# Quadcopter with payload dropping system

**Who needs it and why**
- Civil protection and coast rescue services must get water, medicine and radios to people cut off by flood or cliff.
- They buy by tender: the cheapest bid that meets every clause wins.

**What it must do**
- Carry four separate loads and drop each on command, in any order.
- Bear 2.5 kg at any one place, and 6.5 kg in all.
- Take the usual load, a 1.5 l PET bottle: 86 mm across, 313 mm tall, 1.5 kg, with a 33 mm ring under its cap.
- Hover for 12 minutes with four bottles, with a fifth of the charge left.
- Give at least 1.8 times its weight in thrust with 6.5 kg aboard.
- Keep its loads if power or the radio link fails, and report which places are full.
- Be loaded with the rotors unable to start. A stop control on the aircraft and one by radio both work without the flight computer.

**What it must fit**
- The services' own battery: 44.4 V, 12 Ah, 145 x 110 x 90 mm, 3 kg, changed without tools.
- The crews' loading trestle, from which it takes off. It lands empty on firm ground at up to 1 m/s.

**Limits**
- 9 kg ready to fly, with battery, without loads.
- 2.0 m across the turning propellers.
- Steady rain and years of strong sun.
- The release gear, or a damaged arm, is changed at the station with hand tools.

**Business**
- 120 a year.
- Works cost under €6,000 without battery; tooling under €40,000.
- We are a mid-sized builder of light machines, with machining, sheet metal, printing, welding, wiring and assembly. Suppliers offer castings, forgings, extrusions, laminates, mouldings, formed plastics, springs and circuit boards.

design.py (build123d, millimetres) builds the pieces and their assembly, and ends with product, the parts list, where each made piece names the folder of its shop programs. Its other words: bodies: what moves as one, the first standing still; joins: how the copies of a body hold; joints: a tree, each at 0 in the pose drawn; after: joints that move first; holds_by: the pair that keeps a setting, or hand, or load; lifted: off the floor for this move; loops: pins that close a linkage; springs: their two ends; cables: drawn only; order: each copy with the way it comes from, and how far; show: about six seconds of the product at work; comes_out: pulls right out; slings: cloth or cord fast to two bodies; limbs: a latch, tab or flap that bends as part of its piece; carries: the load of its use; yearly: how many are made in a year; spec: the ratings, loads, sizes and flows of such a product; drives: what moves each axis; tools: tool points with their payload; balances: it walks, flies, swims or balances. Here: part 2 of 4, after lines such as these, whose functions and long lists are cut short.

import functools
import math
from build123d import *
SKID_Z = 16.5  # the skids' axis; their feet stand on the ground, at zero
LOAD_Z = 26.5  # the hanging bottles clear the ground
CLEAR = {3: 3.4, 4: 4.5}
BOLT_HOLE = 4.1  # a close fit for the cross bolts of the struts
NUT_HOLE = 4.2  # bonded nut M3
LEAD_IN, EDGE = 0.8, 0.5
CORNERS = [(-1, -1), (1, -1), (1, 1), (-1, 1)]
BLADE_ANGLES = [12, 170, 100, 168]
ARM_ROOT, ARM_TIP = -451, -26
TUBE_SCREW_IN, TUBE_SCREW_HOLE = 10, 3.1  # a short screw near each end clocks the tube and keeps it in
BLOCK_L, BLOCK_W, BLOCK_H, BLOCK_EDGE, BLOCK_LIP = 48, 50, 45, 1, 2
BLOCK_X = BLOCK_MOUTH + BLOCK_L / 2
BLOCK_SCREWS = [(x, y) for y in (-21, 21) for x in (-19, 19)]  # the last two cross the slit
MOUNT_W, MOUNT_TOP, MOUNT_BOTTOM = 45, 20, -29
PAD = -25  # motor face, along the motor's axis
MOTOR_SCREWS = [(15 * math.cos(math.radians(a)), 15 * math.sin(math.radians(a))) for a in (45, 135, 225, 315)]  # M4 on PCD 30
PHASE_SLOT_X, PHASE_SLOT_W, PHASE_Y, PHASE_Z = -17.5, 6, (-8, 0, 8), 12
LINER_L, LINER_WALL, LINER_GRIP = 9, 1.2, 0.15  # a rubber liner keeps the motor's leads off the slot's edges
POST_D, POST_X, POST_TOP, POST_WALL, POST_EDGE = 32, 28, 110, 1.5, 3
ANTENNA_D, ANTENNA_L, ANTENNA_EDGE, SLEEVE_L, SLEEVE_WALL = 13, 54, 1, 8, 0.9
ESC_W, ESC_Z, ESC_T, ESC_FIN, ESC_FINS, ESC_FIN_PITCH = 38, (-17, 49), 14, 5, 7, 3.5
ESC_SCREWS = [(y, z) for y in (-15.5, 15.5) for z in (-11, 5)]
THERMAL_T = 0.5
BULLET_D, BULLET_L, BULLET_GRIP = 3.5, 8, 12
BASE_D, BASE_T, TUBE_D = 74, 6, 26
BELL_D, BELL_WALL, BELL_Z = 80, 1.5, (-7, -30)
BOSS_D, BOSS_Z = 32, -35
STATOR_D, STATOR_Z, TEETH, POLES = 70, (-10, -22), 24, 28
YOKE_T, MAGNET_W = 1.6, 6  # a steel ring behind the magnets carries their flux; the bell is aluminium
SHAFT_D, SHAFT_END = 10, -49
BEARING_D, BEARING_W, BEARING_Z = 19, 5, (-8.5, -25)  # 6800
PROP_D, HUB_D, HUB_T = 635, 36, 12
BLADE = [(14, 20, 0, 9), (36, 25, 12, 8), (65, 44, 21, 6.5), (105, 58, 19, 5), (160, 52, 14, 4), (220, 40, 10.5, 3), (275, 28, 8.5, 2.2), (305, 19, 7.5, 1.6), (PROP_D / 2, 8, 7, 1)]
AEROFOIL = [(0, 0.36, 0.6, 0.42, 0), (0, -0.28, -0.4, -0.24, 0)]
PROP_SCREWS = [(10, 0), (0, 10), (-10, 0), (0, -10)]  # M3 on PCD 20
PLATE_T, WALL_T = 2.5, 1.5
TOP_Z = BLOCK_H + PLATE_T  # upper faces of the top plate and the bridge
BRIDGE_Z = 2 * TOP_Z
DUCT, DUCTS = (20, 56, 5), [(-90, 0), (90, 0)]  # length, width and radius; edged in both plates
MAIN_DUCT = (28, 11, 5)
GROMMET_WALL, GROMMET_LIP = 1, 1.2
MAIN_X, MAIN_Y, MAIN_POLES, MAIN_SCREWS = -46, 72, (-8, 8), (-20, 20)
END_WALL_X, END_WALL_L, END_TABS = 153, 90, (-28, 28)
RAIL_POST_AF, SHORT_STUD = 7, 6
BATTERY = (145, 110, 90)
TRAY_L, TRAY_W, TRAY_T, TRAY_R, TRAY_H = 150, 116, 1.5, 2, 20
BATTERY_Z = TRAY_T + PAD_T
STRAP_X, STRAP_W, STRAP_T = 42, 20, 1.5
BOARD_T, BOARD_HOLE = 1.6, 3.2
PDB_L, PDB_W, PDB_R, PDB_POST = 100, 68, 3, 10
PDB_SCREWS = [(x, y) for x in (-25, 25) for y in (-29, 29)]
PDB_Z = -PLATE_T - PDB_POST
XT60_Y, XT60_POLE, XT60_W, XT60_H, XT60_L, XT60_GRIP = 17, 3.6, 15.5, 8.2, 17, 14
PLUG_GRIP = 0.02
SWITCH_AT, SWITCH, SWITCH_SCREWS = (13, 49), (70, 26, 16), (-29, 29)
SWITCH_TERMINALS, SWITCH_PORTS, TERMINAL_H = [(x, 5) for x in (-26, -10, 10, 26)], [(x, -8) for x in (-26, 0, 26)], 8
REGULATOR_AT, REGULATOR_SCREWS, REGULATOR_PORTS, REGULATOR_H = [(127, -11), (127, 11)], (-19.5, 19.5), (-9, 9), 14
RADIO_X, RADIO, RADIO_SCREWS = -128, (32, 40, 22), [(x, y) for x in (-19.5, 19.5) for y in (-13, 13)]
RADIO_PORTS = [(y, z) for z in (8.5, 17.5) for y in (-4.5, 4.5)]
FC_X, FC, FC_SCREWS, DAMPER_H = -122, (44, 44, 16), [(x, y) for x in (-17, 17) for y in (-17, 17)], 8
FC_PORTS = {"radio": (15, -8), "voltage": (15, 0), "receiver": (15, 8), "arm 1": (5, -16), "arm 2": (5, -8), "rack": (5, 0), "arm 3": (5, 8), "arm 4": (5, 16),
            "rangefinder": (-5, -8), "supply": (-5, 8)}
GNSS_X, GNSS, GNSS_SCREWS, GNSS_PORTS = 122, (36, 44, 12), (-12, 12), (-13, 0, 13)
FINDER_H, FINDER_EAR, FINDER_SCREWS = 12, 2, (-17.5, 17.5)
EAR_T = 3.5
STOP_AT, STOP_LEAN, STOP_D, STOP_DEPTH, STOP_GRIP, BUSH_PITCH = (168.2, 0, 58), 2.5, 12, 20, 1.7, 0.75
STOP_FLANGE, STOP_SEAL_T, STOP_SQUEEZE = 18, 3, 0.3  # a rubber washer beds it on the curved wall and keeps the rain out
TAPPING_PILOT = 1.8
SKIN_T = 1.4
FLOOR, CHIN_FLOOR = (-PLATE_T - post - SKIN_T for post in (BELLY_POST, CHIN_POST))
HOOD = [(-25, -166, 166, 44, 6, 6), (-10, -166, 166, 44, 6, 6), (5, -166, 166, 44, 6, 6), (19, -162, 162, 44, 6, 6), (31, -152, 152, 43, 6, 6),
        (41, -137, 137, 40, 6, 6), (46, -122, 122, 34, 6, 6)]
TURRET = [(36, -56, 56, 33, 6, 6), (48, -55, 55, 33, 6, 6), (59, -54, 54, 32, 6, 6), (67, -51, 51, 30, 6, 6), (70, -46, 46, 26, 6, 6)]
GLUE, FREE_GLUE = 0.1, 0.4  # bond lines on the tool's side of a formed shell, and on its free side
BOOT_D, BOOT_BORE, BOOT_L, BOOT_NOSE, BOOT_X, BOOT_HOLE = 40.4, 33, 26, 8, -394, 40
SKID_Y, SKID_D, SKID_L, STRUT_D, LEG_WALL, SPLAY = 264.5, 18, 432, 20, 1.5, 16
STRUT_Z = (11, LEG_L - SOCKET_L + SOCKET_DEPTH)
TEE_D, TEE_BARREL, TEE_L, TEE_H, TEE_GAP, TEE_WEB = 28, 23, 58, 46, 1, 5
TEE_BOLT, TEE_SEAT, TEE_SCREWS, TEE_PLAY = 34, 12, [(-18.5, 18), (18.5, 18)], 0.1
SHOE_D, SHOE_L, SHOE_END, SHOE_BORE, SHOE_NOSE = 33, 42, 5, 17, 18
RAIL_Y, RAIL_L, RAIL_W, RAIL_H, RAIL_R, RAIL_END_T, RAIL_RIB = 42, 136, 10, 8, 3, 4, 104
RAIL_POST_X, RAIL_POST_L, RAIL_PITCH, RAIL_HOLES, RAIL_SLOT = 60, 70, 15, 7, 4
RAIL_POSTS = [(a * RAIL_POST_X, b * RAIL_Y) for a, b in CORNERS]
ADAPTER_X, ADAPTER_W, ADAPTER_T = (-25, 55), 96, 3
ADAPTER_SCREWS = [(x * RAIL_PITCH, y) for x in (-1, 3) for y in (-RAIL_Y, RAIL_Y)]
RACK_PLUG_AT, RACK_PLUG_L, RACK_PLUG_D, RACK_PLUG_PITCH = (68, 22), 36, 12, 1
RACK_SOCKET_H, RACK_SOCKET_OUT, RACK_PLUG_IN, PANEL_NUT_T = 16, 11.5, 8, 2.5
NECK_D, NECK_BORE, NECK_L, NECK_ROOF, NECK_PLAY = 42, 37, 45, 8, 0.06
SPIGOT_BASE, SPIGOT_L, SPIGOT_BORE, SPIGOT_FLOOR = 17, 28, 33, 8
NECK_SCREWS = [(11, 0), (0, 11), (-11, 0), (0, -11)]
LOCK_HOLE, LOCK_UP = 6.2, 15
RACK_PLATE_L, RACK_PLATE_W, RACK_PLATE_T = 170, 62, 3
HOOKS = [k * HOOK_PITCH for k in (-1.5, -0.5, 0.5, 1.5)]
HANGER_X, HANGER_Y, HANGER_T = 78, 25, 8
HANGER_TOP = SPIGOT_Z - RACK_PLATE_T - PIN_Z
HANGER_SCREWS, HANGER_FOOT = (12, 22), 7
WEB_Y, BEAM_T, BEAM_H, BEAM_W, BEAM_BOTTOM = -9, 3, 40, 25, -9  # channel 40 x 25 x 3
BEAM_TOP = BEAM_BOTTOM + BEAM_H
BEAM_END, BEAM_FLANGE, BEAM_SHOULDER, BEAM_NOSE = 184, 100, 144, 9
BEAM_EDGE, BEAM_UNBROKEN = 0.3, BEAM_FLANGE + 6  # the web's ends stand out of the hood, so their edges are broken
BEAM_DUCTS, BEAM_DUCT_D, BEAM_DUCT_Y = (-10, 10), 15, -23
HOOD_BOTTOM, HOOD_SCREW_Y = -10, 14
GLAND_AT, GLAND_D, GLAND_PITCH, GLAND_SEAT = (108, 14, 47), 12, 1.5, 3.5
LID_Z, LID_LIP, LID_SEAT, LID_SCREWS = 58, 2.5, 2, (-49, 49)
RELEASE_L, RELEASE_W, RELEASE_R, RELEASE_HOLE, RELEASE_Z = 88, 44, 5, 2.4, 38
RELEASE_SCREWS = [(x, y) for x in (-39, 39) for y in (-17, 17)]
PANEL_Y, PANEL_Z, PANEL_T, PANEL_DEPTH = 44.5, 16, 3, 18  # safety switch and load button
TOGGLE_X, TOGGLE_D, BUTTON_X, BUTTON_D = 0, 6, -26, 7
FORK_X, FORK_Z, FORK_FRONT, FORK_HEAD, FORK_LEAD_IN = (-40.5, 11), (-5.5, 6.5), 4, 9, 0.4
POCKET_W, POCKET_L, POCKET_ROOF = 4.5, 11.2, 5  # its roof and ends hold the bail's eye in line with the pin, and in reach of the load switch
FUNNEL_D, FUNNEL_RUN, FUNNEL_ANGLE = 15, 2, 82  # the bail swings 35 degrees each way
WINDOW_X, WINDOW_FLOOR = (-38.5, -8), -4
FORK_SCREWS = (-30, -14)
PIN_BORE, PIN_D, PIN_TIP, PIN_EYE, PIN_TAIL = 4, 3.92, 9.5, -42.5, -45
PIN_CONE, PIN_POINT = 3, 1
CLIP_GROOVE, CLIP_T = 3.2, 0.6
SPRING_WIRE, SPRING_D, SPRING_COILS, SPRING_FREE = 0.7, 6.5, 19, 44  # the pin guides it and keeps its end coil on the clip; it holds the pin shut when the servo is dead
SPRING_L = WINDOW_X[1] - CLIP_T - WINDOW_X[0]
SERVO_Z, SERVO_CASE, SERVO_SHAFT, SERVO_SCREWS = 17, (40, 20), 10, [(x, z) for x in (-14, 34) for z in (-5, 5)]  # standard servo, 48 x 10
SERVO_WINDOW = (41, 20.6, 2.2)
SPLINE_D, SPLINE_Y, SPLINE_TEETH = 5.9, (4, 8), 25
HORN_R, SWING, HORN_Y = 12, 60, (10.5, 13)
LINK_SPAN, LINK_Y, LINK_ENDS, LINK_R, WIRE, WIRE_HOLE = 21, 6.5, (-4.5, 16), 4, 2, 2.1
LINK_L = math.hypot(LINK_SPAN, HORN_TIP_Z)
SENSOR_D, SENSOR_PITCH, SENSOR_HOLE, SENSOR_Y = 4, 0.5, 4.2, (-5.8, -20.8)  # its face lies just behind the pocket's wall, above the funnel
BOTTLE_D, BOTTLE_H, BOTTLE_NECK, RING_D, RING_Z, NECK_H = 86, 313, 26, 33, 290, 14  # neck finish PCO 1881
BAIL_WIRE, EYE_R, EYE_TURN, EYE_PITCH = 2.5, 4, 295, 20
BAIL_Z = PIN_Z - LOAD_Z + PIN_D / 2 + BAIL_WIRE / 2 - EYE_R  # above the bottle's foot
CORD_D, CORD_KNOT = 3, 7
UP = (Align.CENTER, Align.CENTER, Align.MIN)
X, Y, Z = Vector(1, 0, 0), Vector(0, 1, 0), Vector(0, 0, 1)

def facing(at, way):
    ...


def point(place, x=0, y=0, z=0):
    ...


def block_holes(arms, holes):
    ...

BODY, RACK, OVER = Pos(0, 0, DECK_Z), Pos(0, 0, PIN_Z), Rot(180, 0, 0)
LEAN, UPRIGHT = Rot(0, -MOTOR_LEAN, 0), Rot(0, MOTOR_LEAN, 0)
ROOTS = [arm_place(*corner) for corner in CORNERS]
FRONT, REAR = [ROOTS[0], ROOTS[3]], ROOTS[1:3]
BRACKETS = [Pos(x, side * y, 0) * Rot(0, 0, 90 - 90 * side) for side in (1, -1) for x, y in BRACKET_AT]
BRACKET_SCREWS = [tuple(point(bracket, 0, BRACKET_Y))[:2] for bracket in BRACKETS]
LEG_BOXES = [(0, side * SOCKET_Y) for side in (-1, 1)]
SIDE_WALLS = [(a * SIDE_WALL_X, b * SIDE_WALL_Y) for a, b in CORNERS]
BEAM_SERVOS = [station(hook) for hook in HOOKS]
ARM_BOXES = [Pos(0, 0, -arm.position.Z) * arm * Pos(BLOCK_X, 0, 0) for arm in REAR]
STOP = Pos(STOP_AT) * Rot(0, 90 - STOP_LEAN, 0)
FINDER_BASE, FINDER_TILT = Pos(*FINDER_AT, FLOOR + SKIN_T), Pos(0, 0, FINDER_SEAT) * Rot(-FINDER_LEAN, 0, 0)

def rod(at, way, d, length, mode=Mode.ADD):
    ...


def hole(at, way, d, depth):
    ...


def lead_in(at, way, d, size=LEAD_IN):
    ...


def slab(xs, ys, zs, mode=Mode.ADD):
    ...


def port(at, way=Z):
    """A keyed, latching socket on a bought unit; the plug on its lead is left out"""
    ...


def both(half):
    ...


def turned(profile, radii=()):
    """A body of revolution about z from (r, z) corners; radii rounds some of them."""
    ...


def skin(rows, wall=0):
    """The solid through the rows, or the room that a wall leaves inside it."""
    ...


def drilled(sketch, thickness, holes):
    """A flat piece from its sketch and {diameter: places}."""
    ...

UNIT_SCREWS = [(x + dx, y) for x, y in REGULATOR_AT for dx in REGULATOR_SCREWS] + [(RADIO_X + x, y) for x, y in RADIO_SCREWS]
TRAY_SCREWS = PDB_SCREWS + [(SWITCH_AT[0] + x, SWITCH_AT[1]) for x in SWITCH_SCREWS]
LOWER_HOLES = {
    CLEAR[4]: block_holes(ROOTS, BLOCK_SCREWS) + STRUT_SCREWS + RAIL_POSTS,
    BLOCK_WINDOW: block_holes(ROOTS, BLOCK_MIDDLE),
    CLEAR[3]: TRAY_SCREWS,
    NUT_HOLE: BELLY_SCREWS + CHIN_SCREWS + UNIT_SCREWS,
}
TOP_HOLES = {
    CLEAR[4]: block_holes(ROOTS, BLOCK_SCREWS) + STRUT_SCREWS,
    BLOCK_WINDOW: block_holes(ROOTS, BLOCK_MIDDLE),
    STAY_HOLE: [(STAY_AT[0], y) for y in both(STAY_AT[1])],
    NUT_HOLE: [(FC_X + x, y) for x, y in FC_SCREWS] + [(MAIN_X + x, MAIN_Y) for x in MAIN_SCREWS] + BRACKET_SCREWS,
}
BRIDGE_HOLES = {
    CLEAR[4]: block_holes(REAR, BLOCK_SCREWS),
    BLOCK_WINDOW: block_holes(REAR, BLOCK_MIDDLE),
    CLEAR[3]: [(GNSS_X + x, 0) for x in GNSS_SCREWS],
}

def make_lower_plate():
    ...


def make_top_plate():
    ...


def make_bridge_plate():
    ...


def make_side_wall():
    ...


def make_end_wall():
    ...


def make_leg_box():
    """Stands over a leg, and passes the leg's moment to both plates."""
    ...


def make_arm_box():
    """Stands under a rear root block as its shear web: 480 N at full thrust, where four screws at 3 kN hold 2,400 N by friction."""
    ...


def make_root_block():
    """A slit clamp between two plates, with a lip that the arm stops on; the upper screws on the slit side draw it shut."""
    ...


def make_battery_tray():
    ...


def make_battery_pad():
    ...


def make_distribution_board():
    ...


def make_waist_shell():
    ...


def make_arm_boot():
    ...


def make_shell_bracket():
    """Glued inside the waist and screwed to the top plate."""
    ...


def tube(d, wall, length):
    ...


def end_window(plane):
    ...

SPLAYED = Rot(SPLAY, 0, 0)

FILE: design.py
def make_strut():
    """Bought cut and drilled; its one hole lies in the tee, where it is least bent."""
    with BuildPart() as part:
        add(tube(STRUT_D, LEG_WALL, STRUT_Z[1] - STRUT_Z[0]))
        hole((0, -STRUT_D, TEE_BOLT - STRUT_Z[0]), Y, BOLT_HOLE, 2 * STRUT_D)
    return part.part


def make_skid():
    return tube(SKID_D, LEG_WALL, SKID_L)


def make_skid_tee():
    """Slit from the top down into the skid's bore: its screws clamp both tubes."""
    with BuildPart() as part:
        rod((-TEE_L / 2, 0, 0), X, TEE_BARREL, TEE_L)
        rod((0, 0, 0), Z, TEE_D, TEE_H)
        with BuildSketch(Plane.XZ) as web:
            Polygon((-TEE_L / 2 + 2, 0), (TEE_L / 2 - 2, 0), (TEE_L / 2 - 2, 20), (10, TEE_H - 4), (-10, TEE_H - 4), (-TEE_L / 2 + 2, 20), align=None)
            fillet(web.vertices().group_by(Axis.Y)[1], 8)
        extrude(amount=TEE_WEB, both=True)
        slab(both(TEE_L), both(TEE_GAP / 2), (0, TEE_H), Mode.SUBTRACT)
        hole((-TEE_L, 0, 0), X, SKID_D + TEE_PLAY, 2 * TEE_L)
        hole((0, 0, STRUT_Z[0]), Z, STRUT_D + TEE_PLAY, TEE_H)
        lead_in((0, 0, TEE_H), -Z, STRUT_D + TEE_PLAY)
        for side in (-1, 1):
            lead_in((side * TEE_L / 2, 0, 0), -side * X, SKID_D + TEE_PLAY)
            hole((0, 0, TEE_BOLT), side * Y, CLEAR[4], TEE_D)
            hole((0, side * TEE_SEAT, TEE_BOLT), side * Y, 12, 5)
            for x, z in TEE_SCREWS:
                hole((x, 0, z), side * Y, CLEAR[3], TEE_WEB)
                hole((x, side * TEE_WEB, z), side * Y, 7, TEE_D)
    return part.part


def make_skid_foot():
    r, bore = SHOE_D / 2, SHOE_BORE / 2
    return turned([(0, 0), (r, 0), (r, SHOE_L - SHOE_NOSE), (bore + 2, SHOE_L), (bore, SHOE_L), (bore, SHOE_END), (0, SHOE_END)], [((r, 0), 7)])


# Rack mount

RAIL_THREADS = [((k - RAIL_HOLES // 2) * RAIL_PITCH, 0) for k in range(RAIL_HOLES)]
RACK_PLATE_SCREWS = [(a * HANGER_X, b * HANGER_Y) for a, b in CORNERS]


def make_belly_rail():
    with BuildPart() as part:
        with BuildSketch():
            RectangleRounded(RAIL_L, RAIL_W, RAIL_R)
            with Locations(*[(x, 0) for x in both(RAIL_POST_X)]):
                SlotCenterToCenter(RAIL_SLOT, CLEAR[4], mode=Mode.SUBTRACT)
        extrude(amount=RAIL_END_T)
        slab(both(RAIL_RIB / 2), both(RAIL_W / 2), (0, RAIL_H))
        with Locations(*RAIL_THREADS):
            Hole(3 / 2)
    return part.part


def make_adapter_plate():
    with BuildSketch() as sketch:
        with Locations((sum(ADAPTER_X) / 2, 0)):
            RectangleRounded(ADAPTER_X[1] - ADAPTER_X[0], ADAPTER_W, 6)
        with Locations(*[(RAIL_PITCH, y) for y in both(ADAPTER_W / 2)]):
            RectangleRounded(42, 44, 10, mode=Mode.SUBTRACT)
    return drilled(sketch.sketch, ADAPTER_T, {CLEAR[3]: ADAPTER_SCREWS, CLEAR[4]: NECK_SCREWS})


def make_mount_socket():
    """z runs up from its mouth."""
    r, bore, roof = NECK_D / 2, NECK_BORE / 2, NECK_L - NECK_ROOF
    with BuildPart() as part:
        add(turned([(bore + LEAD_IN, 0), (r - EDGE, 0), (r, EDGE), (r, NECK_L), (0, NECK_L), (0, roof), (bore, roof), (bore, LEAD_IN)]))
        hole((0, -NECK_D, LOCK_UP), Y, LOCK_HOLE, 2 * NECK_D)
        for x, y in NECK_SCREWS:
            hole((x, y, roof), Z, 4, NECK_ROOF)
    return part.part


def make_mount_spigot():
    r, nose, bore, top = NECK_D / 2, (NECK_BORE - NECK_PLAY) / 2, SPIGOT_BORE / 2, SPIGOT_BASE + SPIGOT_L
    with BuildPart() as part:
        add(turned([(0, 0), (r, 0), (r, SPIGOT_BASE - EDGE), (r - EDGE, SPIGOT_BASE), (nose, SPIGOT_BASE), (nose, top - LEAD_IN), (nose - LEAD_IN, top),
                    (bore, top), (bore, SPIGOT_FLOOR), (0, SPIGOT_FLOOR)]))
        hole((0, -NECK_D, SPIGOT_BASE + LOCK_UP), Y, LOCK_HOLE, 2 * NECK_D)
        for x, y in NECK_SCREWS:
            hole((x, y, 0), Z, 4, SPIGOT_FLOOR)
    return part.part


def make_rack_plate():
    with BuildSketch() as sketch:
        RectangleRounded(RACK_PLATE_L, RACK_PLATE_W, 6)
        with Locations(*[(x, 0) for x in both(47)]):
            RectangleRounded(46, 38, 10, mode=Mode.SUBTRACT)
    return drilled(sketch.sketch, RACK_PLATE_T, {CLEAR[4]: NECK_SCREWS + RACK_PLATE_SCREWS})


# Rack

HANGER_THREAD = 10


def make_rack_hanger():
    """A fork, drawn flat: its x is the rack's y, its y the rack's z."""
    out, inside, bar, stem = HANGER_Y + HANGER_T / 2, HANGER_Y - HANGER_T / 2, BEAM_TOP + HANGER_T, WEB_Y + HANGER_T
    with BuildPart() as part:
        with BuildSketch() as sketch:
            Polygon((WEB_Y, HANGER_FOOT), (stem, HANGER_FOOT), (stem, BEAM_TOP), (out, BEAM_TOP), (out, HANGER_TOP), (inside, HANGER_TOP), (inside, bar),
                    (-inside, bar), (-inside, HANGER_TOP), (-out, HANGER_TOP), (-out, BEAM_TOP), (WEB_Y, BEAM_TOP), align=None)
            for corner in ((stem, BEAM_TOP), (inside, bar), (-inside, bar), (out, BEAM_TOP), (-out, BEAM_TOP)):
                fillet(sketch.vertices().sort_by_distance(corner)[0], 2.5)
        extrude(amount=HANGER_T)
        for z in HANGER_SCREWS:
            hole((WEB_Y, z, HANGER_T / 2), X, 4, HANGER_T)
        for side in (-1, 1):
            hole((side * HANGER_Y, HANGER_TOP, HANGER_T / 2), -Y, 4, HANGER_THREAD)
            hole((side * HOOD_SCREW_Y, bar, HANGER_T / 2), -Y, 3, HANGER_T)
    return part.part


BEAM_WINDOWS = [(x + side * (SERVO_CASE[0] / 2 - SERVO_SHAFT), SERVO_Z) for side, x in BEAM_SERVOS]
BEAM_HOLES = {
    3: [(x + side * dx, SERVO_Z + dz) for side, x in BEAM_SERVOS for dx, dz in SERVO_SCREWS],
    CLEAR[3]: [(hook + math.copysign(1, hook) * x, 0) for hook in HOOKS for x in FORK_SCREWS],
    SENSOR_D: [(hook, 0) for hook in HOOKS],
    CLEAR[4]: [(x, z) for x in both(HANGER_X) for z in HANGER_SCREWS],
}
BEAM_HALF = [(BEAM_END, BEAM_BOTTOM), (BEAM_END, BEAM_NOSE), (BEAM_SHOULDER + BEAM_TOP - BEAM_NOSE, BEAM_NOSE), (BEAM_SHOULDER, BEAM_TOP)]


def beam_web():
    with BuildSketch(Plane.XZ.offset(-WEB_Y)) as web:
        Polygon(*BEAM_HALF, *[(-x, z) for x, z in BEAM_HALF[::-1]], align=None)
        fillet([v for v in web.vertices() if abs(v.Y - BEAM_NOSE) < 0.1], 5.5)
    return web.sketch


def make_rack_beam():
    back = WEB_Y - BEAM_T
    with BuildPart() as part:
        extrude(beam_web(), BEAM_T, dir=-Y)
        chamfer(part.faces().filter_by(Plane.XZ).edges(), BEAM_EDGE)
        slab(both(BEAM_UNBROKEN), (back, WEB_Y), (BEAM_BOTTOM, BEAM_TOP))
        with BuildSketch(Plane.XZ.offset(-WEB_Y)):
            with Locations(*BEAM_WINDOWS):
                RectangleRounded(*SERVO_WINDOW)
            for d, places in BEAM_HOLES.items():
                with Locations(*places):
                    Circle(d / 2)
        extrude(amount=BEAM_T, mode=Mode.SUBTRACT)
        for z in (BEAM_BOTTOM, BEAM_TOP - BEAM_T):
            slab(both(BEAM_FLANGE), (back, WEB_Y - BEAM_W), (z, z + BEAM_T))
        for x in BEAM_DUCTS:
            hole((x, BEAM_DUCT_Y, BEAM_TOP), -Z, BEAM_DUCT_D, BEAM_T)
    return part.part


def make_rack_hood():
    """Its turret is open, so that the release board and its plugs are reached from above."""
    roof, bar = HOOD[-1][0], BEAM_TOP + HANGER_T
    screws = [(a * HANGER_X, b * HOOD_SCREW_Y) for a, b in CORNERS]
    with BuildPart() as room:
        add(skin(HOOD, SKIN_T))
        add(skin(TURRET, SKIN_T))
        for x, y in screws:
            hole((x, y, bar), Z, 8, roof)
        for x in {x for x, y in RELEASE_SCREWS}:  # ledges for the board
            slab((x - 2, x + 2), both(PANEL_Y), (RELEASE_Z - 6, RELEASE_Z - 3), Mode.SUBTRACT)
        for x, y in RELEASE_SCREWS:
            hole((x, y, RELEASE_Z), -Z, 6, 6)
        for x in LID_SCREWS:
            slab((x - math.copysign(3, x), 1.2 * x), both(3), (LID_Z - 7, LID_Z), Mode.SUBTRACT)
        hole(GLAND_AT, -Z, 22, GLAND_SEAT)
        for x in (TOGGLE_X, BUTTON_X):
            hole((x, PANEL_Y, PANEL_Z), -Y, 16, PANEL_T)
    with BuildPart() as part:
        add(skin(HOOD))
        add(skin(TURRET))
        split(bisect_by=Plane.XY.offset(HOOD_BOTTOM), keep=Keep.TOP)
        rod(GLAND_AT, -Z, 22, GLAND_SEAT)
        for x in (TOGGLE_X, BUTTON_X):
            rod((x, PANEL_Y, PANEL_Z), -Y, 16, PANEL_T)
        add(room.part, mode=Mode.SUBTRACT)
        split(bisect_by=Plane.XY.offset(LID_Z), keep=Keep.BOTTOM)
        for side in (-1, 1):  # the outer latches stand out of its ends
            with BuildSketch(Plane.YZ.offset(side * BEAM_SHOULDER)):
                with Locations((-8, HOOD_BOTTOM)):
                    RectangleRounded(40, 54, 6)
            extrude(amount=30, dir=side * X, mode=Mode.SUBTRACT)
        with BuildSketch(Plane.XY.offset(BEAM_TOP)):
            with Locations(*RACK_PLATE_SCREWS):
                RectangleRounded(HANGER_T + 1, HANGER_T + 1, 0.5)
        extrude(amount=roof, mode=Mode.SUBTRACT)
        for x, y in screws:
            hole((x, y, bar), Z, CLEAR[3], roof - bar)
        for at in [(x, y, RELEASE_Z) for x, y in RELEASE_SCREWS] + [(x, 0, LID_Z) for x in LID_SCREWS]:
            hole(at, -Z, TAPPING_PILOT, 7)
        hole(GLAND_AT, -Z, GLAND_D + 0.4, GLAND_SEAT)
        for x, d in ((TOGGLE_X, TOGGLE_D), (BUTTON_X, BUTTON_D)):
            hole((x, PANEL_Y, PANEL_Z), -Y, d + 0.3, PANEL_T)
    return part.part


def make_turret_lid():
    """A lip along each side places it in the turret's mouth."""
    top, half = TURRET[-1][0], TURRET[2][3]
    with BuildPart() as room:
        add(skin(TURRET, SKIN_T))
        for x in LID_SCREWS:
            slab((x - math.copysign(3.8, x), 1.2 * x), both(3.8), (LID_Z, top), Mode.SUBTRACT)
    with BuildPart() as part:
        add(skin(TURRET))
        add(room.part, mode=Mode.SUBTRACT)
        split(bisect_by=Plane.XY.offset(LID_Z), keep=Keep.TOP)
        for side in (-1, 1):
            slab(both(15), (side * (half - SKIN_T - 1.3), side * (half - SKIN_T - 0.1)), (LID_Z - LID_LIP, LID_Z + 6))
        for x in LID_SCREWS:
            hole((x, 0, LID_Z), Z, RELEASE_HOLE, LID_SEAT)
            hole((x, 0, LID_Z + LID_SEAT), Z, 5, top)
    return part.part


def make_release_board():
    with BuildSketch() as sketch:
        RectangleRounded(RELEASE_L, RELEASE_W, RELEASE_R)
    return drilled(sketch.sketch, BOARD_T, {RELEASE_HOLE: RELEASE_SCREWS})


FUNNEL_H = FUNNEL_D / 2 / math.tan(math.radians(FUNNEL_ANGLE / 2))


def make_latch_fork():
    """A funnel leads the bail's eye up into a pocket, on both sides of which the pin is carried."""
    low = FORK_Z[0]
    with BuildPart() as part:
        slab(FORK_X, (WEB_Y, FORK_FRONT), FORK_Z)
        slab((WINDOW_X[1], FORK_X[1]), (WEB_Y, FORK_HEAD), FORK_Z)
        slab(WINDOW_X, (WINDOW_FLOOR, FORK_FRONT), FORK_Z, Mode.SUBTRACT)
        with BuildSketch(Plane.XY.offset(low)):
            SlotOverall(POCKET_L, POCKET_W, rotation=90)
        extrude(amount=POCKET_ROOF - low, mode=Mode.SUBTRACT)
        with Locations(*[(0, y, low) for y in both(FUNNEL_RUN / 2)]):
            Cone(FUNNEL_D / 2, 0, FUNNEL_H, align=UP, mode=Mode.SUBTRACT)
        with BuildSketch(Plane.XZ):
            Polygon((-FUNNEL_D / 2, low), (FUNNEL_D / 2, low), (0, low + FUNNEL_H), align=None)
        extrude(amount=FUNNEL_RUN / 2, both=True, mode=Mode.SUBTRACT)
        hole((FORK_X[0], 0, 0), X, PIN_BORE, FORK_X[1] - FORK_X[0])
        lead_in((FORK_X[0], 0, 0), X, PIN_BORE, FORK_LEAD_IN)
        hole((0, WEB_Y, 0), Y, SENSOR_HOLE, -WEB_Y)
        for x in FORK_SCREWS:
            hole((x, WEB_Y, 0), Y, 3, WINDOW_FLOOR - WEB_Y)
    return part.part


def make_mirrored_fork():
    with BuildPart() as part:
        add(mirror(make_latch_fork(), Plane.YZ, mode=Mode.PRIVATE))
    return part.part


PIN_GROOVE = (WINDOW_X[1] - CLIP_T - 0.05, WINDOW_X[1])


def make_release_pin():
    """Its cone lifts and centres an eye that is held low or aside."""
    r, groove = PIN_D / 2, CLIP_GROOVE / 2
    with BuildPart() as part:
        add(turned([(0, PIN_TAIL), (r, PIN_TAIL), (r, PIN_GROOVE[0]), (groove, PIN_GROOVE[0]), (groove, PIN_GROOVE[1]), (r, PIN_GROOVE[1]),
                    (r, PIN_TIP - PIN_CONE), (PIN_POINT / 2, PIN_TIP), (0, PIN_TIP)]))
        hole((0, -PIN_D, PIN_EYE), Y, WIRE_HOLE, 2 * PIN_D)
    return part.part


def make_pin_spring():
    return tube(SPRING_D, SPRING_WIRE, SPRING_L)


def make_servo_link():
    """A cranked wire, shut in between the pin and the horn."""
    with BuildPart() as part:
        with BuildLine():
            FilletPolyline((0, LINK_ENDS[0]), (0, LINK_Y), (LINK_L, LINK_Y), (LINK_L, LINK_ENDS[1]), radius=LINK_R)
        with BuildSketch(Plane((0, LINK_ENDS[0], 0), z_dir=Y)):
            Circle(WIRE / 2)
        sweep()
    return part.part


# Loads


BAIL_SLANT = math.degrees(math.asin(2 * EYE_R / EYE_PITCH))
BAIL_SHANK = math.sqrt(EYE_PITCH ** 2 - 4 * EYE_R ** 2)
BAIL_START = Vector(EYE_R, 0).rotate(Axis.Z, EYE_TURN - BAIL_SLANT)
BAIL_HEADING = BAIL_START.normalized().rotate(Axis.Z, -90)


def make_bail():
    """A figure of eight, drawn flat about its upper eye."""
    with BuildPart() as part:
        with BuildLine():
            upper = JernArc(BAIL_START, BAIL_HEADING, EYE_R, -EYE_TURN)
            shank = Line(upper @ 1, upper @ 1 + (upper % 1) * BAIL_SHANK)
            JernArc(shank @ 1, shank % 1, EYE_R, EYE_TURN)
        with BuildSketch(Plane(BAIL_START, z_dir=BAIL_HEADING)):
            Circle(BAIL_WIRE / 2)
        sweep()
    return part.part


def make_load_cord():
    """A noose under the bottle's support ring, with a bight through the bail's lower eye."""
    r, level, bend = CORD_D / 2, RING_Z - CORD_KNOT / 2, (BAIL_WIRE + CORD_D) / 2
    side, shoulder, eye = RING_D / 2 + r, BOTTLE_H + r, BAIL_Z - EYE_PITCH - EYE_R
    slope = math.atan2(eye - shoulder, side) + math.asin(bend / math.hypot(eye - shoulder, side))
    half = [(side, level), (side, shoulder)]
    with BuildPart() as part:
        with BuildLine(Plane.XZ):
            FilletPolyline(*half, (0, eye + bend / math.cos(slope)), *[(-x, z) for x, z in half[::-1]], radius=bend)
        with BuildSketch(Plane((side, 0, level))):
            Circle(r)
        sweep()
        with Locations((0, 0, level)):
            Torus(BOTTLE_NECK / 2 + r, r)
            with Locations(*[(x, 0) for x in both(side - 1)]):
                Sphere(CORD_KNOT / 2, rotation=(0, 0, 90))
    return part.part


# Bought: motor


def make_motor_base():
    bore = BEARING_D / 2
    upper, lower = BEARING_Z[0], BEARING_Z[1] + BEARING_W
    with BuildPart() as part:
        add(turned([(bore, 0), (BASE_D / 2 - 2, 0), (BASE_D / 2 + 1, -3), (BASE_D / 2 + 1, -BASE_T), (TUBE_D / 2, -BASE_T), (TUBE_D / 2, BEARING_Z[1]), (bore, BEARING_Z[1]),
                    (bore, lower), (bore - 1, lower), (bore - 1, upper), (bore, upper)]))
        for x, y in MOTOR_SCREWS:
            hole((x, y, 0), -Z, 4, BASE_T)
    return part.part


def make_motor_stator():
    r = STATOR_D / 2
    with BuildPart() as part:
        with BuildSketch(Plane.XY.offset(STATOR_Z[1])):
            Circle(r)
            Circle(r - 1.2, mode=Mode.SUBTRACT)
            with PolarLocations(r, TEETH, 180 / TEETH):
                Rectangle(4, 2, mode=Mode.SUBTRACT)
            with PolarLocations(r - 6.5, TEETH):
                Rectangle(12, 3)
            Circle(r - 11)
            Circle(TUBE_D / 2, mode=Mode.SUBTRACT)
            with PolarLocations(TUBE_D / 2 + 5.5, 8):
                Circle(3.5, mode=Mode.SUBTRACT)
        extrude(amount=STATOR_Z[0] - STATOR_Z[1])
    return part.part


def make_motor_winding():
    r, height, middle = STATOR_D / 2, STATOR_Z[0] - STATOR_Z[1], sum(STATOR_Z) / 2
    with BuildPart() as coil:
        with BuildSketch(Plane.YZ):
            RectangleRounded(6, height + 5, 2)
            Rectangle(3, height, mode=Mode.SUBTRACT)
        extrude(amount=9)
    with BuildPart() as part:
        with Locations((0, 0, middle)), PolarLocations(r - 10.8, TEETH):
            add(coil.part)
        add(turned([(r - 13, STATOR_Z[0] + 0.5), (r - 10, STATOR_Z[0] + 0.5), (r - 10, STATOR_Z[0] + 2), (r - 13, STATOR_Z[0] + 2)]))
    return part.part


def make_motor_bell():
    r, top, bottom = BELL_D / 2, *BELL_Z
    with BuildPart() as part:
        add(turned([(r - BELL_WALL, top), (r, top), (r, bottom + 4), (r - 5, bottom), (BOSS_D / 2, bottom), (BOSS_D / 2, BOSS_Z), (SHAFT_D / 2, BOSS_Z),
                    (SHAFT_D / 2, BEARING_Z[1]), (6.3, BEARING_Z[1]), (6.3, bottom + 3), (r - 6, bottom + 3), (r - BELL_WALL, bottom + 6)]))
        with BuildSketch(Plane.XY.offset(bottom)):
            with PolarLocations(26, 6):
                SlotOverall(20, 12, rotation=90)
        extrude(amount=3, mode=Mode.SUBTRACT)
        for x, y in PROP_SCREWS:
            hole((x, y, BOSS_Z), Z, 3, bottom + 3 - BOSS_Z)
    return part.part


def make_motor_magnets():
    r = BELL_D / 2 - BELL_WALL
    with BuildPart() as part:
        with BuildSketch(Plane.XY.offset(STATOR_Z[1])):
            Circle(r)
            Circle(r - YOKE_T, mode=Mode.SUBTRACT)
            with PolarLocations(r - 1.7, POLES):
                Rectangle(2.6, MAGNET_W)
        extrude(amount=STATOR_Z[0] - STATOR_Z[1])
    return part.part


def make_motor_shaft():
    """With its retaining washer and screw, on which the bell hangs at rest."""
    r, top = SHAFT_D / 2, BEARING_Z[0] + BEARING_W
    return turned([(0, SHAFT_END), (r - 0.8, SHAFT_END), (r, SHAFT_END + 0.8), (r, top), (6.3, top), (6.3, top + 1), (3.8, top + 1), (2, top + 3), (0, top + 3)])


def make_bearing_ring(outer):
    low, high = (6.65, BEARING_D / 2) if outer else (SHAFT_D / 2, 6.45)
    return turned([(low, 0), (high, 0), (high, BEARING_W), (low, BEARING_W)])


def make_propeller(hand):
    """hand is 1 if it turns anticlockwise, seen from above."""
    def aerofoil(r, chord, angle, thickness):
        plane = Plane((r, 0, 0), x_dir=(0, hand * math.cos(math.radians(angle)), math.sin(math.radians(angle))), z_dir=hand * X)
        sides = [[plane.from_local_coords((x * chord, y * thickness)) for x, y in zip((0.5, 0.42, 0.15, -0.2, -0.5), side)] for side in AEROFOIL]
        return Wire([Edge.make_spline(side, parameters=[0, 0.14, 0.4, 0.72, 1]) for side in sides])

    blade = Solid.make_loft([aerofoil(*row) for row in BLADE])
    with BuildPart() as part:
        Cylinder(HUB_D / 2, HUB_T)
        with PolarLocations(0, 2):
            add(blade)
        hole((0, 0, -HUB_T), Z, SHAFT_D + 0.05, 2 * HUB_T)
        for x, y in PROP_SCREWS:
            hole((x, y, -HUB_T), Z, 3.2, 2 * HUB_T)
    return part.part


# Bought: electrics


def case(length, width, height, radius):
    with BuildPart() as part:
        with BuildSketch():
            RectangleRounded(length, width, radius)
        extrude(amount=height)
        chamfer(part.edges().group_by(Axis.Z)[-1], min(1, radius / 2))
    return part.part


def make_speed_controller():
    """Its leads leave, and the motor's plugs enter, through the window in the mount's end wall."""
    with BuildPart() as part:
        slab((0, ESC_T), both(ESC_W / 2), ESC_Z)
        chamfer(part.edges().filter_by(Axis.X), 1.5)
        with Locations((ESC_T + ESC_FIN / 2, 0, sum(ESC_Z) / 2)), GridLocations(0, ESC_FIN_PITCH, 1, ESC_FINS):
            Box(ESC_FIN, 1.2, ESC_Z[1] - ESC_Z[0])
        for y, z in ESC_SCREWS:
            hole((0, y, z), X, 3.2, ESC_T)
        for y in PHASE_Y:
            hole((0, y, PHASE_Z), X, BULLET_D, BULLET_L)
    return part.part


def make_thermal_pad():
    with BuildPart() as part:
        slab((0, THERMAL_T), both(ESC_W / 2), (ESC_Z[0], MOUNT_TOP))
        extrude(end_window(Plane.YZ), THERMAL_T, dir=X, mode=Mode.SUBTRACT)
        for y, z in ESC_SCREWS:
            hole((0, y, z), X, 3.2, THERMAL_T)
    return part.part


def make_phase_liner():
    run, width = PHASE_Y[-1] - PHASE_Y[0], PHASE_SLOT_W + 2 * LINER_GRIP
    with BuildPart() as part:
        with BuildSketch():
            SlotCenterToCenter(run, width, rotation=90)
            SlotCenterToCenter(run, width - 2 * LINER_WALL, rotation=90, mode=Mode.SUBTRACT)
        extrude(amount=LINER_L)
    return part.part


def make_phase_plug():
    r = BULLET_D / 2 + PLUG_GRIP
    return turned([(0, -BULLET_GRIP), (2.5, -BULLET_GRIP), (2.5, 0), (r, 0), (r, BULLET_L - 1.5), (r - 0.5, BULLET_L - 0.5), (0, BULLET_L - 0.5)])


def make_antenna():
    return turned([(0, 0), (2, 0), (ANTENNA_D / 2, 6), (ANTENNA_D / 2, ANTENNA_L), (0, ANTENNA_L)], [((ANTENNA_D / 2, ANTENNA_L), ANTENNA_EDGE)])


def make_battery():
    with BuildPart() as part:
        Box(*BATTERY, align=UP)
        fillet(part.edges(), 4)
    return part.part


def make_battery_strap():
    with BuildPart() as part:
        with BuildSketch(Plane.YZ):
            with Locations((0, BATTERY[2] / 2)):
                RectangleRounded(TRAY_W + 2 * STRAP_T, BATTERY[2] + 2 * STRAP_T, 3 + STRAP_T)
                RectangleRounded(TRAY_W, BATTERY[2], 3, mode=Mode.SUBTRACT)
        extrude(amount=STRAP_W / 2, both=True)
        slab(both(STRAP_W / 2 + 2), (-30, -16), (BATTERY[2] + 0.2, BATTERY[2] + 4))  # buckle
    return part.part


def make_main_socket():
    with BuildPart() as part:
        add(case(48, 16, EAR_T, 4))
        with BuildSketch():
            RectangleRounded(30, 11, 2)
        extrude(amount=-12)
        slab(both(12), both(4), (-8, EAR_T), Mode.SUBTRACT)
        for x in MAIN_SCREWS:
            hole((x, 0, 0), Z, 3.2, EAR_T)
    return part.part


def make_main_plug():
    with BuildPart() as part:
        add(case(30, 13, 20, 4))
        slab(both(12), both(4 + PLUG_GRIP), (-8 - EAR_T, 0))
    return part.part


def make_arm_socket():
    """XT60, right-angled; its mouth is at x = 0."""
    with BuildPart() as part:
        slab((-XT60_L, 0), both(XT60_W / 2), (0, XT60_H))
        slab((-7, 0), both(XT60_W / 2 - 1), (1, XT60_H - 1), Mode.SUBTRACT)
    return part.part


def make_arm_plug():
    with BuildPart() as part:
        slab((0, XT60_GRIP), both(XT60_W / 2), (0, XT60_H))
        chamfer(part.edges().filter_by(Axis.X).group_by(Axis.Y)[-1], 2)
        slab((-7, 0), both(XT60_W / 2 - 1 + PLUG_GRIP), (1, XT60_H - 1))
    return part.part


def make_regulator():
    with BuildPart() as part:
        add(case(46, 19, EAR_T, 3))
        add(case(32, 19, REGULATOR_H, 2))
        for x in REGULATOR_SCREWS:
            hole((x, 0, 0), Z, 3.2, EAR_T)
        for x in REGULATOR_PORTS:
            port((x, 0, REGULATOR_H))
    return part.part


def make_power_switch():
    """Screw terminals for the battery's and the board's leads; sockets for the radio, the unswitched output and the stop button."""
    height = SWITCH[2]
    with BuildPart() as part:
        add(case(*SWITCH, 3))
        for x, y in SWITCH_TERMINALS:
            slab((x - 6, x + 6), (-y - 6, -y + 6), (height, height + TERMINAL_H))
            hole((x, -y, height), Z, 6.4, TERMINAL_H)
            hole((x, -y - 6, height + TERMINAL_H / 2), Y, 4, 6)
        for x, y in SWITCH_PORTS:
            port((x, -y, height))
        for x in SWITCH_SCREWS:
            hole((x, 0, 0), Z, 3, 8)
    return part.part


def make_radio():
    length, width, height = RADIO
    with BuildPart() as part:
        add(case(length + 14, width, EAR_T, 3))
        add(case(*RADIO, 3))
        with Locations((0, 0, height)):  # fan
            add(case(28, 28, 7, 3))
        with BuildSketch(Plane.XY.offset(height + 7)):
            Circle(13)
            Circle(6, mode=Mode.SUBTRACT)
            with PolarLocations(9, 7):
                Rectangle(9, 2, rotation=25, mode=Mode.SUBTRACT)
        extrude(amount=-5, mode=Mode.SUBTRACT)
        for x, y in RADIO_SCREWS:
            hole((x, y, 0), Z, 3.2, EAR_T)
        for y, z in RADIO_PORTS:
            port((length / 2, y, z), X)
    return part.part


def make_flight_controller():
    with BuildPart() as part:
        add(case(*FC, 4))
        for x, y in FC_SCREWS:
            hole((x, y, 0), Z, 3.2, EAR_T)
            slab((x - math.copysign(4, x), 2 * x), (y - math.copysign(4, y), 2 * y), (EAR_T, FC[2]), Mode.SUBTRACT)
        for x, y in FC_PORTS.values():
            port((x, y, FC[2]))
    return part.part


def make_damper():
    with BuildPart() as part:
        add(turned([(0, -SHORT_STUD), (1.5, -SHORT_STUD), (1.5, 0), (4, 0), (4, 1.5), (3.2, DAMPER_H / 2), (4, DAMPER_H - 1.5), (4, DAMPER_H), (0, DAMPER_H)]))
        hole((0, 0, DAMPER_H), -Z, 3, 5.5)
    return part.part

def make_receiver():
    """It takes the heading from its two antennas in the rear posts, and needs no compass."""
    with BuildPart() as part:
        add(case(*GNSS, 4))
        for x in GNSS_SCREWS:
            hole((x, 0, 0), Z, 3, 7)
        for y in GNSS_PORTS:
            port((-GNSS[0] / 2, y, GNSS[2] / 2), -X)
    return part.part


def make_rangefinder():
    with BuildPart() as part:
        add(case(42, 15, FINDER_EAR, 2))
        add(case(28, 15, FINDER_H, 3))
        for x in both(6):
            rod((x, 0, 0), -Z, 11, 4)
        for x in FINDER_SCREWS:
            hole((x, 0, 0), Z, RELEASE_HOLE, FINDER_EAR)
        port((0, 0, FINDER_H))
    return part.part


def make_stop_button():
    """z = 0 is the underside of its flange."""
    bush, flange = STOP_D / 2, STOP_FLANGE / 2
    with BuildPart() as part:
        add(turned([(0, 4 - STOP_DEPTH), (bush - 1, 4 - STOP_DEPTH), (bush - 1, -8), (bush, -8), (bush, 0), (flange, 0), (flange, 2), (4, 2), (4, 6), (10, 6), (10, 11), (0, 11)], [((10, 11), 4)]))
        slab(both(3), both(0.3), (-STOP_DEPTH, 4 - STOP_DEPTH))
    return part.part


def make_stop_seal():
    return tube(STOP_FLANGE, (STOP_FLANGE - STOP_D) / 2, STOP_SEAL_T)


def make_load_button():
    bush = BUTTON_D / 2
    with BuildPart() as part:
        add(turned([(0, 5 - PANEL_DEPTH), (4.75, 5 - PANEL_DEPTH), (4.75, -PANEL_T), (bush, -PANEL_T), (bush, 4), (2, 4), (2, 8), (0, 8)]))
        slab(both(3), both(0.3), (-PANEL_DEPTH, 5 - PANEL_DEPTH))
    return part.part


def make_toggle_switch():
    bush = TOGGLE_D / 2
    with BuildPart() as part:
        add(turned([(0, -PANEL_T), (bush, -PANEL_T), (bush, 5), (1.35, 5), (1.6, 13.5), (0, 14.8)]))
        slab(both(6.5), both(4), (5 - PANEL_DEPTH, -PANEL_T))
        slab(both(5), both(0.4), (-PANEL_DEPTH, 5 - PANEL_DEPTH))
    return part.part


def make_rack_socket():
    """M12 panel socket, L-coded, five poles; z = 0 is the panel's inner face."""
    end = -SKIN_T - RACK_SOCKET_OUT
    with BuildPart() as part:
        add(turned([(0, end), (6, end), (6, 0), (7, 0), (7, RACK_SOCKET_H), (0, RACK_SOCKET_H)]))
        extrude(hexagon(17), 3)
    return part.part


def make_rack_plug():
    return turned([(6, 0), (8.5, 0), (8.5, -12), (7.5, -13), (7.5, -26), (4, -RACK_PLUG_L), (0, -RACK_PLUG_L), (0, -RACK_PLUG_IN), (6, -RACK_PLUG_IN)])


def make_gland():
    with BuildPart() as part:
        add(turned([(3.25, -8), (6, -8), (6, 5.5), (8.4, 5.5), (8.4, 16), (6, 22), (3.25, 22)]))
        extrude(hexagon(15), 3.5)
        hole((0, 0, -8), Z, 6.5, 30)
    return part.part


def make_servo_case():
    """y runs along its shaft, from the rack's middle plane."""
    length, width = SERVO_CASE
    with BuildPart() as part:
        with BuildSketch(Plane.XZ.offset(-WEB_Y)):
            with Locations((length / 2 - SERVO_SHAFT, 0)):
                RectangleRounded(length + 14, width - 2, 2)
        extrude(amount=-2.5)
        with BuildSketch(Plane.XZ.offset(-WEB_Y - 10.5)):
            with Locations((length / 2 - SERVO_SHAFT, 0)):
                RectangleRounded(length, width, 2.5)
        extrude(amount=36)
        rod((0, 0, 0), Y, 13, 3.7)
        hole((0, 3.7, 0), -Y, 6, 8)
        for x, z in SERVO_SCREWS:
            hole((x, WEB_Y, z), Y, CLEAR[3], 2.5)
    return part.part


def spline_section():
    corners = [Vector(SPLINE_D / 2 - 0.25 * (k % 2)).rotate(Axis.Z, k * 180 / SPLINE_TEETH) for k in range(2 * SPLINE_TEETH)]
    with BuildSketch(Plane.XZ.offset(-SPLINE_Y[0])) as sketch:
        Polygon(*corners, align=None)
    return sketch.sketch


def make_servo_shaft():
    with BuildPart() as part:
        extrude(spline_section(), SPLINE_Y[1] - SPLINE_Y[0], dir=Y)
        rod((0, SPLINE_Y[0], 0), -Y, SPLINE_D, 8)
        hole((0, SPLINE_Y[1], 0), -Y, 3, 8)
    return part.part


def make_servo_horn():
    """For the 25-tooth servo spline; the arm points to -z."""
    with BuildPart() as part:
        with BuildSketch(Plane.XZ.offset(-HORN_Y[0])):
            Circle(5)
            with Locations((0, -HORN_R)):
                Circle(3)
            make_hull()
        extrude(amount=HORN_Y[0] - HORN_Y[1])
        rod((0, HORN_Y[1], 0), -Y, 9, HORN_Y[1] - SPLINE_Y[0])
        extrude(spline_section(), SPLINE_Y[1] - SPLINE_Y[0], dir=Y, mode=Mode.SUBTRACT)
        hole((0, SPLINE_Y[1], 0), Y, 3.2, HORN_Y[1])
        hole((0, HORN_Y[0], -HORN_R), Y, WIRE_HOLE, 3)
    return part.part


def make_load_switch():
    return turned([(0, 0), (SENSOR_D / 2, 0), (SENSOR_D / 2, SENSOR_Y[0] - SENSOR_Y[1]), (0, SENSOR_Y[0] - SENSOR_Y[1])])


# Bought: loads and hardware


def make_bottle():
    r, neck = BOTTLE_D / 2, BOTTLE_NECK / 2
    ribs = [corner for z in (22, 34, 140, 154, 168, 182, 196) for corner in ((r, z - 3), (r - 2, z), (r, z + 3))]
    with BuildPart() as part:
        with BuildSketch(Plane.XZ):
            with BuildLine():
                Polyline((0, 10), (r - 22, 5), (r - 14, 0), (r - 8, 0))
                RadiusArc((r - 8, 0), (r, 8), -8)
                Polyline((r, 8), *ribs, (r, 210))
                Spline((r, 210), (r - 9, 244), (neck, RING_Z - NECK_H), tangents=((0, 1), (-0.6, 1)))
                Polyline((neck, RING_Z - NECK_H), (neck, RING_Z), (RING_D / 2, RING_Z), (RING_D / 2, RING_Z + 2), (neck, RING_Z + 3), (neck, BOTTLE_H - 2), (0, BOTTLE_H - 2), (0, 10))
            make_face()
        revolve(axis=Axis.Z)
    return part.part


def make_bottle_cap():
    neck = BOTTLE_NECK / 2
    return turned([(neck, RING_Z + 5), (neck + 2, RING_Z + 5), (neck + 2, BOTTLE_H), (0, BOTTLE_H), (0, BOTTLE_H - 2), (neck, BOTTLE_H - 2)], [((neck + 2, BOTTLE_H), 1.5)])


def hexagon(across):
    with BuildSketch() as sketch:
        RegularPolygon(across / 2, 6, major_radius=False)
    return sketch.sketch


def make_standoff(d, across, length, stud=0):
    with BuildPart() as part:
        extrude(hexagon(across), length)
        hole((0, 0, 0), Z, d, min(12, length))
        if stud:
            rod((0, 0, length), Z, d, stud)
        else:
            hole((0, 0, length), -Z, d, min(12, length))
    return part.part


HEADS = {"ISO4762": {3: (5.5, 3, 2.5), 4: (7, 4, 3), 6: (10, 6, 5)}, "ISO7380": {3: (5.7, 1.65, 2), 4: (7.6, 2.2, 2.5)}, "TAPPING": {2.2: (4.2, 1.8, 1.2)}}  # across, high, key
HEAD_FORMS = {"ISO4762": (0.9, 0.9), "ISO7380": (0.55, 0.25), "TAPPING": (0.67, 0.55)}  # crown and shoulder, as shares of the head


@functools.cache
def make_screw(name):
    """ISO 4762, ISO 7380 or tapping screw, by its name."""
    kind, size = name.split()
    d, length = map(float, size.lstrip("M").split("x"))
    across, height, key = HEADS[kind][d]
    r, (crown, shoulder) = across / 2, HEAD_FORMS[kind]
    with BuildPart() as part:
        add(turned([(0, -length), (0.38 * d, -length), (d / 2, 0.12 * d - length), (d / 2, 0), (r, 0), (r, shoulder * height), (crown * r, height), (0, height)]))
        with BuildSketch(Plane.XY.offset(height)):
            RegularPolygon(key / 2, 6, major_radius=False)
        extrude(amount=-0.55 * height, mode=Mode.SUBTRACT)
    return part.part


def make_nut(d, across, height, collar=0):
    with BuildPart() as part:
        extrude(hexagon(across), height)
        if collar:
            add(turned([(0, height), (0.47 * across, height), (0.4 * across, height + collar), (0, height + collar)]))
        hole((0, 0, 0), Z, d, height + collar)
    return part.part


def make_bonded_nut():
    """Its flange lies on the far side from the screw, which pulls it against the plate; the glue only keeps it from turning."""
    r = (NUT_HOLE - GLUE) / 2
    return turned([(1.5, -2.2), (r, -2.2), (r, 0), (3.15, 0), (3.15, 1.5), (1.5, 1.5)])


def make_grommet(length, width, radius, panel):
    """Lines an opening in a panel that lies on z = 0."""
    def outline(grow):
        with BuildSketch() as sketch:
            if length == width:
                Circle(radius + grow)
            else:
                RectangleRounded(length + 2 * grow, width + 2 * grow, radius + grow)
        return sketch.sketch

    with BuildPart() as part:
        extrude(outline(0), panel)
        for z in (-GROMMET_WALL, panel):
            extrude(Pos(0, 0, z) * outline(GROMMET_LIP), GROMMET_WALL)
        extrude(outline(-GROMMET_WALL), 2 * panel, both=True, mode=Mode.SUBTRACT)
    return part.part


def make_e_clip():
    with BuildPart() as part:
        with BuildSketch():
            Circle(3.5)
            Circle(CLIP_GROOVE / 2, mode=Mode.SUBTRACT)
            with Locations((2, 0)):
                Rectangle(4, 2.7, mode=Mode.SUBTRACT)
        extrude(amount=CLIP_T)
    return part.part


# Places of the copies

ARMS = [BODY * root for root in ROOTS]
MOTORS = [arm * LEAN * Pos(0, 0, PAD) for arm in ARMS]
ROTORS = [motor * Rot(0, 0, angle) for motor, angle in zip(MOTORS, BLADE_ANGLES)]
LEGS = [Rot(0, 0, turn) * Pos(0, SKID_Y, SKID_Z) * SPLAYED for turn in (180, 0)]
LATCHES = [RACK * Pos(hook, 0, 0) * Rot(0, 0 if hook > 0 else 180, 0) for hook in HOOKS]
SERVOS = [RACK * Pos(x, 0, SERVO_Z) * Rot(0, 0 if side > 0 else 180, 0) for side, x in BEAM_SERVOS]
HORNS = [RACK * Pos(x, 0, SERVO_Z) * Rot(0, -side * SWING / 2, 0) for side, x in BEAM_SERVOS]
EYES = [point(latch, PIN_EYE) for latch in LATCHES]
TIPS = [point(horn, z=-HORN_R) for horn in HORNS]
LINKS = [Pos(eye) * Rot(0, -math.degrees(math.atan2((tip - eye).Z, (tip - eye).X)), 0) for eye, tip in zip(EYES, TIPS)]
LOADS = [Pos(hook, 0, LOAD_Z) for hook in HOOKS]
ARM_SOCKETS = [BODY * Pos(a * PDB_L / 2, b * XT60_Y, PDB_Z - BOARD_T) * Rot(0, 0, 0 if a > 0 else 180) * OVER for a, b in CORNERS]
ALONG_X, ACROSS = Rot(0, 90, 0), Location(Plane.YZ)
TOGGLE, BUTTON = (RACK * facing((x, PANEL_Y, PANEL_Z), Y) for x in (TOGGLE_X, BUTTON_X))
FINDER = BODY * FINDER_BASE * FINDER_TILT
RACK_PLUG = BODY * Pos(*RACK_PLUG_AT, FLOOR - RACK_SOCKET_OUT + RACK_PLUG_IN)
ANTENNA = LEAN * Pos(POST_X, 0, POST_TOP - POST_WALL - ANTENNA_L)
STOP_BUTTON = STOP * Pos(0, 0, STOP_SEAL_T - STOP_SQUEEZE)


def from_above(places, z, base=BODY):
    return [base * Pos(x, y, z) for x, y in places]


def from_below(places, z, base=BODY):
    return [base * Pos(x, y, z) * OVER for x, y in places]


# Screws that go into metal are set with medium thread locker; the others have nylon-insert nuts or form their own thread.
SCREWS = {
    "Socket screw": "ISO4762 M4x60", "Block foot screw": "ISO4762 M4x12", "Box screw": "ISO4762 M4x60", "Block top screw": "ISO4762 M4x35", "Clamp screw": "ISO4762 M4x35",
    "Tube screw": "ISO4762 M3x8", "Tray screw": "ISO7380 M4x12", "Spacer screw": "ISO7380 M3x8", "Switch screw": "ISO7380 M3x10", "Board screw": "ISO7380 M3x6",
    "Unit screw": "ISO7380 M3x8", "Deck screw": "ISO7380 M3x8", "Bracket screw": "ISO4762 M3x8", "Belly screw": "ISO7380 M3x6", "Tapping screw": "TAPPING 2.2x6.5",
    "Hinge bolt": "ISO4762 M3x50", "Motor screw": "ISO4762 M4x10", "Pinch screw": "ISO4762 M3x16", "Controller screw": "ISO7380 M3x20", "Post screw": "ISO7380 M3x6",
    "Propeller screw": "ISO4762 M3x20", "Strut bolt": "ISO4762 M4x30", "Tee screw": "ISO4762 M3x16", "Rail screw": "ISO4762 M4x12", "Adapter screw": "ISO4762 M3x10",
    "Neck screw": "ISO4762 M4x10", "Lock bolt": "ISO4762 M6x50", "Hanger screw": "ISO4762 M4x10", "Hood screw": "ISO7380 M3x12", "Fork screw": "ISO4762 M3x8",
    "Servo screw": "ISO7380 M3x6", "Horn screw": "ISO7380 M3x10",
}


def screws(name, places):
    return each(make_screw(SCREWS[name]), places)


def each(piece, places):
    return [place * piece for place in places]


def on(bases, *places):
    return [base * place for base in bases for place in places]


if __name__ == "__main__":
    nut_m3, nut_m4 = make_nut(3, 5.5, 2.4, 1.6), make_nut(4, 7, 3.2, 1.8)
    bearings = [Pos(0, 0, z) for z in BEARING_Z]
    assembly = Compound(children=[
        BODY * Pos(0, 0, -PLATE_T) * make_lower_plate(),  # Lower plate-1
        BODY * Pos(0, 0, BLOCK_H) * make_top_plate(),  # Top plate-1
        BODY * Pos(0, 0, BRIDGE_Z - PLATE_T) * make_bridge_plate(),  # Bridge plate-1
        *each(make_side_wall(), [BODY * Pos(x, y + WALL_T / 2, BLOCK_H / 2) * Rot(90, 0, 0) for x, y in SIDE_WALLS]),  # Side wall
        *each(make_end_wall(), [BODY * Pos(x - WALL_T / 2, 0, BLOCK_H / 2) * ACROSS for x in both(END_WALL_X)]),  # End wall
        *each(make_leg_box(), from_above(LEG_BOXES, 0)),  # Leg box
        *each(make_bonded_nut(), from_above(LOWER_HOLES[NUT_HOLE], 0) + from_below(TOP_HOLES[NUT_HOLE], BLOCK_H)),  # Bonded nut
        *each(make_grommet(*DUCT, PLATE_T), from_above(DUCTS, -PLATE_T) + from_above(DUCTS, BLOCK_H)),  # Duct edging
        BODY * Pos(MAIN_X, MAIN_Y, -PLATE_T) * make_grommet(*MAIN_DUCT, PLATE_T),  # Main grommet-1
        *each(make_root_block(), on(ARMS, Pos(BLOCK_X, 0, 0))),  # Root block
        *each(make_arm_box(), on([BODY], *ARM_BOXES)),  # Arm box
        *screws("Block foot screw", from_below(block_holes(FRONT, BLOCK_SCREWS), -PLATE_T)),  # Block foot screw
        *screws("Box screw", from_below(block_holes(REAR, BLOCK_SCREWS), -PLATE_T)),  # Box screw
        *screws("Block top screw", on(ARMS, *[Pos(BLOCK_X + x, y, BLOCK_H / 2 + PLATE_T) for x, y in BLOCK_SCREWS[:2]])),  # Block top screw
        *screws("Clamp screw", on(ARMS, *[Pos(BLOCK_X + x, y, BLOCK_H / 2 + PLATE_T) for x, y in BLOCK_SCREWS[2:]])),  # Clamp screw
        *screws("Tube screw", on(ARMS, Pos(ARM_ROOT + TUBE_SCREW_IN, 0, BLOCK_H / 2), facing((ARM_TIP - TUBE_SCREW_IN, MOUNT_W / 2, 0), Y))),  # Tube screw
        BODY * make_battery_tray(),  # Battery tray-1
        BODY * Pos(0, 0, TRAY_T) * make_battery_pad(),  # Battery pad-1
        BODY * Pos(0, 0, BATTERY_Z) * make_battery(),  # Battery-1
        *each(make_battery_strap(), from_above([(x, 0) for x in both(STRAP_X)], BATTERY_Z)),  # Battery strap
        BODY * Pos(MAIN_X, MAIN_Y, TOP_Z) * make_main_socket(),  # Main socket-1
        BODY * Pos(MAIN_X, MAIN_Y, TOP_Z + EAR_T) * make_main_plug(),  # Main plug-1
        *each(make_standoff(4, RAIL_POST_AF, RAIL_POST_L), from_below(RAIL_POSTS, -PLATE_T)),  # Rail standoff
        *screws("Tray screw", from_above(RAIL_POSTS, TRAY_T)),  # Tray screw
        *each(make_standoff(3, 5.5, PDB_POST), from_below(PDB_SCREWS, -PLATE_T)),  # Board spacer
        *screws("Spacer screw", from_above(PDB_SCREWS, TRAY_T)),  # Spacer screw
        BODY * Pos(*SWITCH_AT, -PLATE_T) * OVER * make_power_switch(),  # Power switch-1
        *screws("Switch screw", from_above(TRAY_SCREWS[len(PDB_SCREWS):], TRAY_T)),  # Switch screw
        BODY * Pos(0, 0, PDB_Z) * OVER * make_distribution_board(),  # Distribution board-1
        *screws("Board screw", from_below(PDB_SCREWS, PDB_Z - BOARD_T)),  # Board screw
        *each(make_arm_socket(), ARM_SOCKETS),  # Arm socket
        *each(make_arm_plug(), ARM_SOCKETS),  # Arm plug
        *each(make_regulator(), from_below(REGULATOR_AT, -PLATE_T)),  # Regulator
        BODY * Pos(RADIO_X, 0, -PLATE_T) * OVER * make_radio(),  # Radio-1
        *screws("Unit screw", from_below(UNIT_SCREWS, -PLATE_T - EAR_T)),  # Unit screw
        *screws("Unit screw", from_above([(MAIN_X + x, MAIN_Y) for x in MAIN_SCREWS], TOP_Z + EAR_T)),  # Unit screw
        *each(make_damper(), from_above(FC_SCREWS, TOP_Z, BODY * Pos(FC_X, 0, 0))),  # Damper
        BODY * Pos(FC_X, 0, TOP_Z + DAMPER_H) * make_flight_controller(),  # Flight controller-1
        *screws("Deck screw", from_above(FC_SCREWS, TOP_Z + DAMPER_H + EAR_T, BODY * Pos(FC_X, 0, 0))),  # Deck screw
        BODY * Pos(GNSS_X, 0, BRIDGE_Z) * make_receiver(),  # Positioning receiver-1
        *screws("Deck screw", from_below(BRIDGE_HOLES[CLEAR[3]], BRIDGE_Z - PLATE_T)),  # Deck screw
        BODY * make_waist_shell(),  # Waist shell-1
        *each(make_shell_bracket(), on([BODY], *BRACKETS)),  # Shell bracket
        *screws("Bracket screw", from_above(BRACKET_SCREWS, TOP_Z + EAR_T)),  # Bracket screw
        *each(make_arm_boot(), on(ARMS, Pos(BOOT_X, 0, 0) * ALONG_X)),  # Arm boot
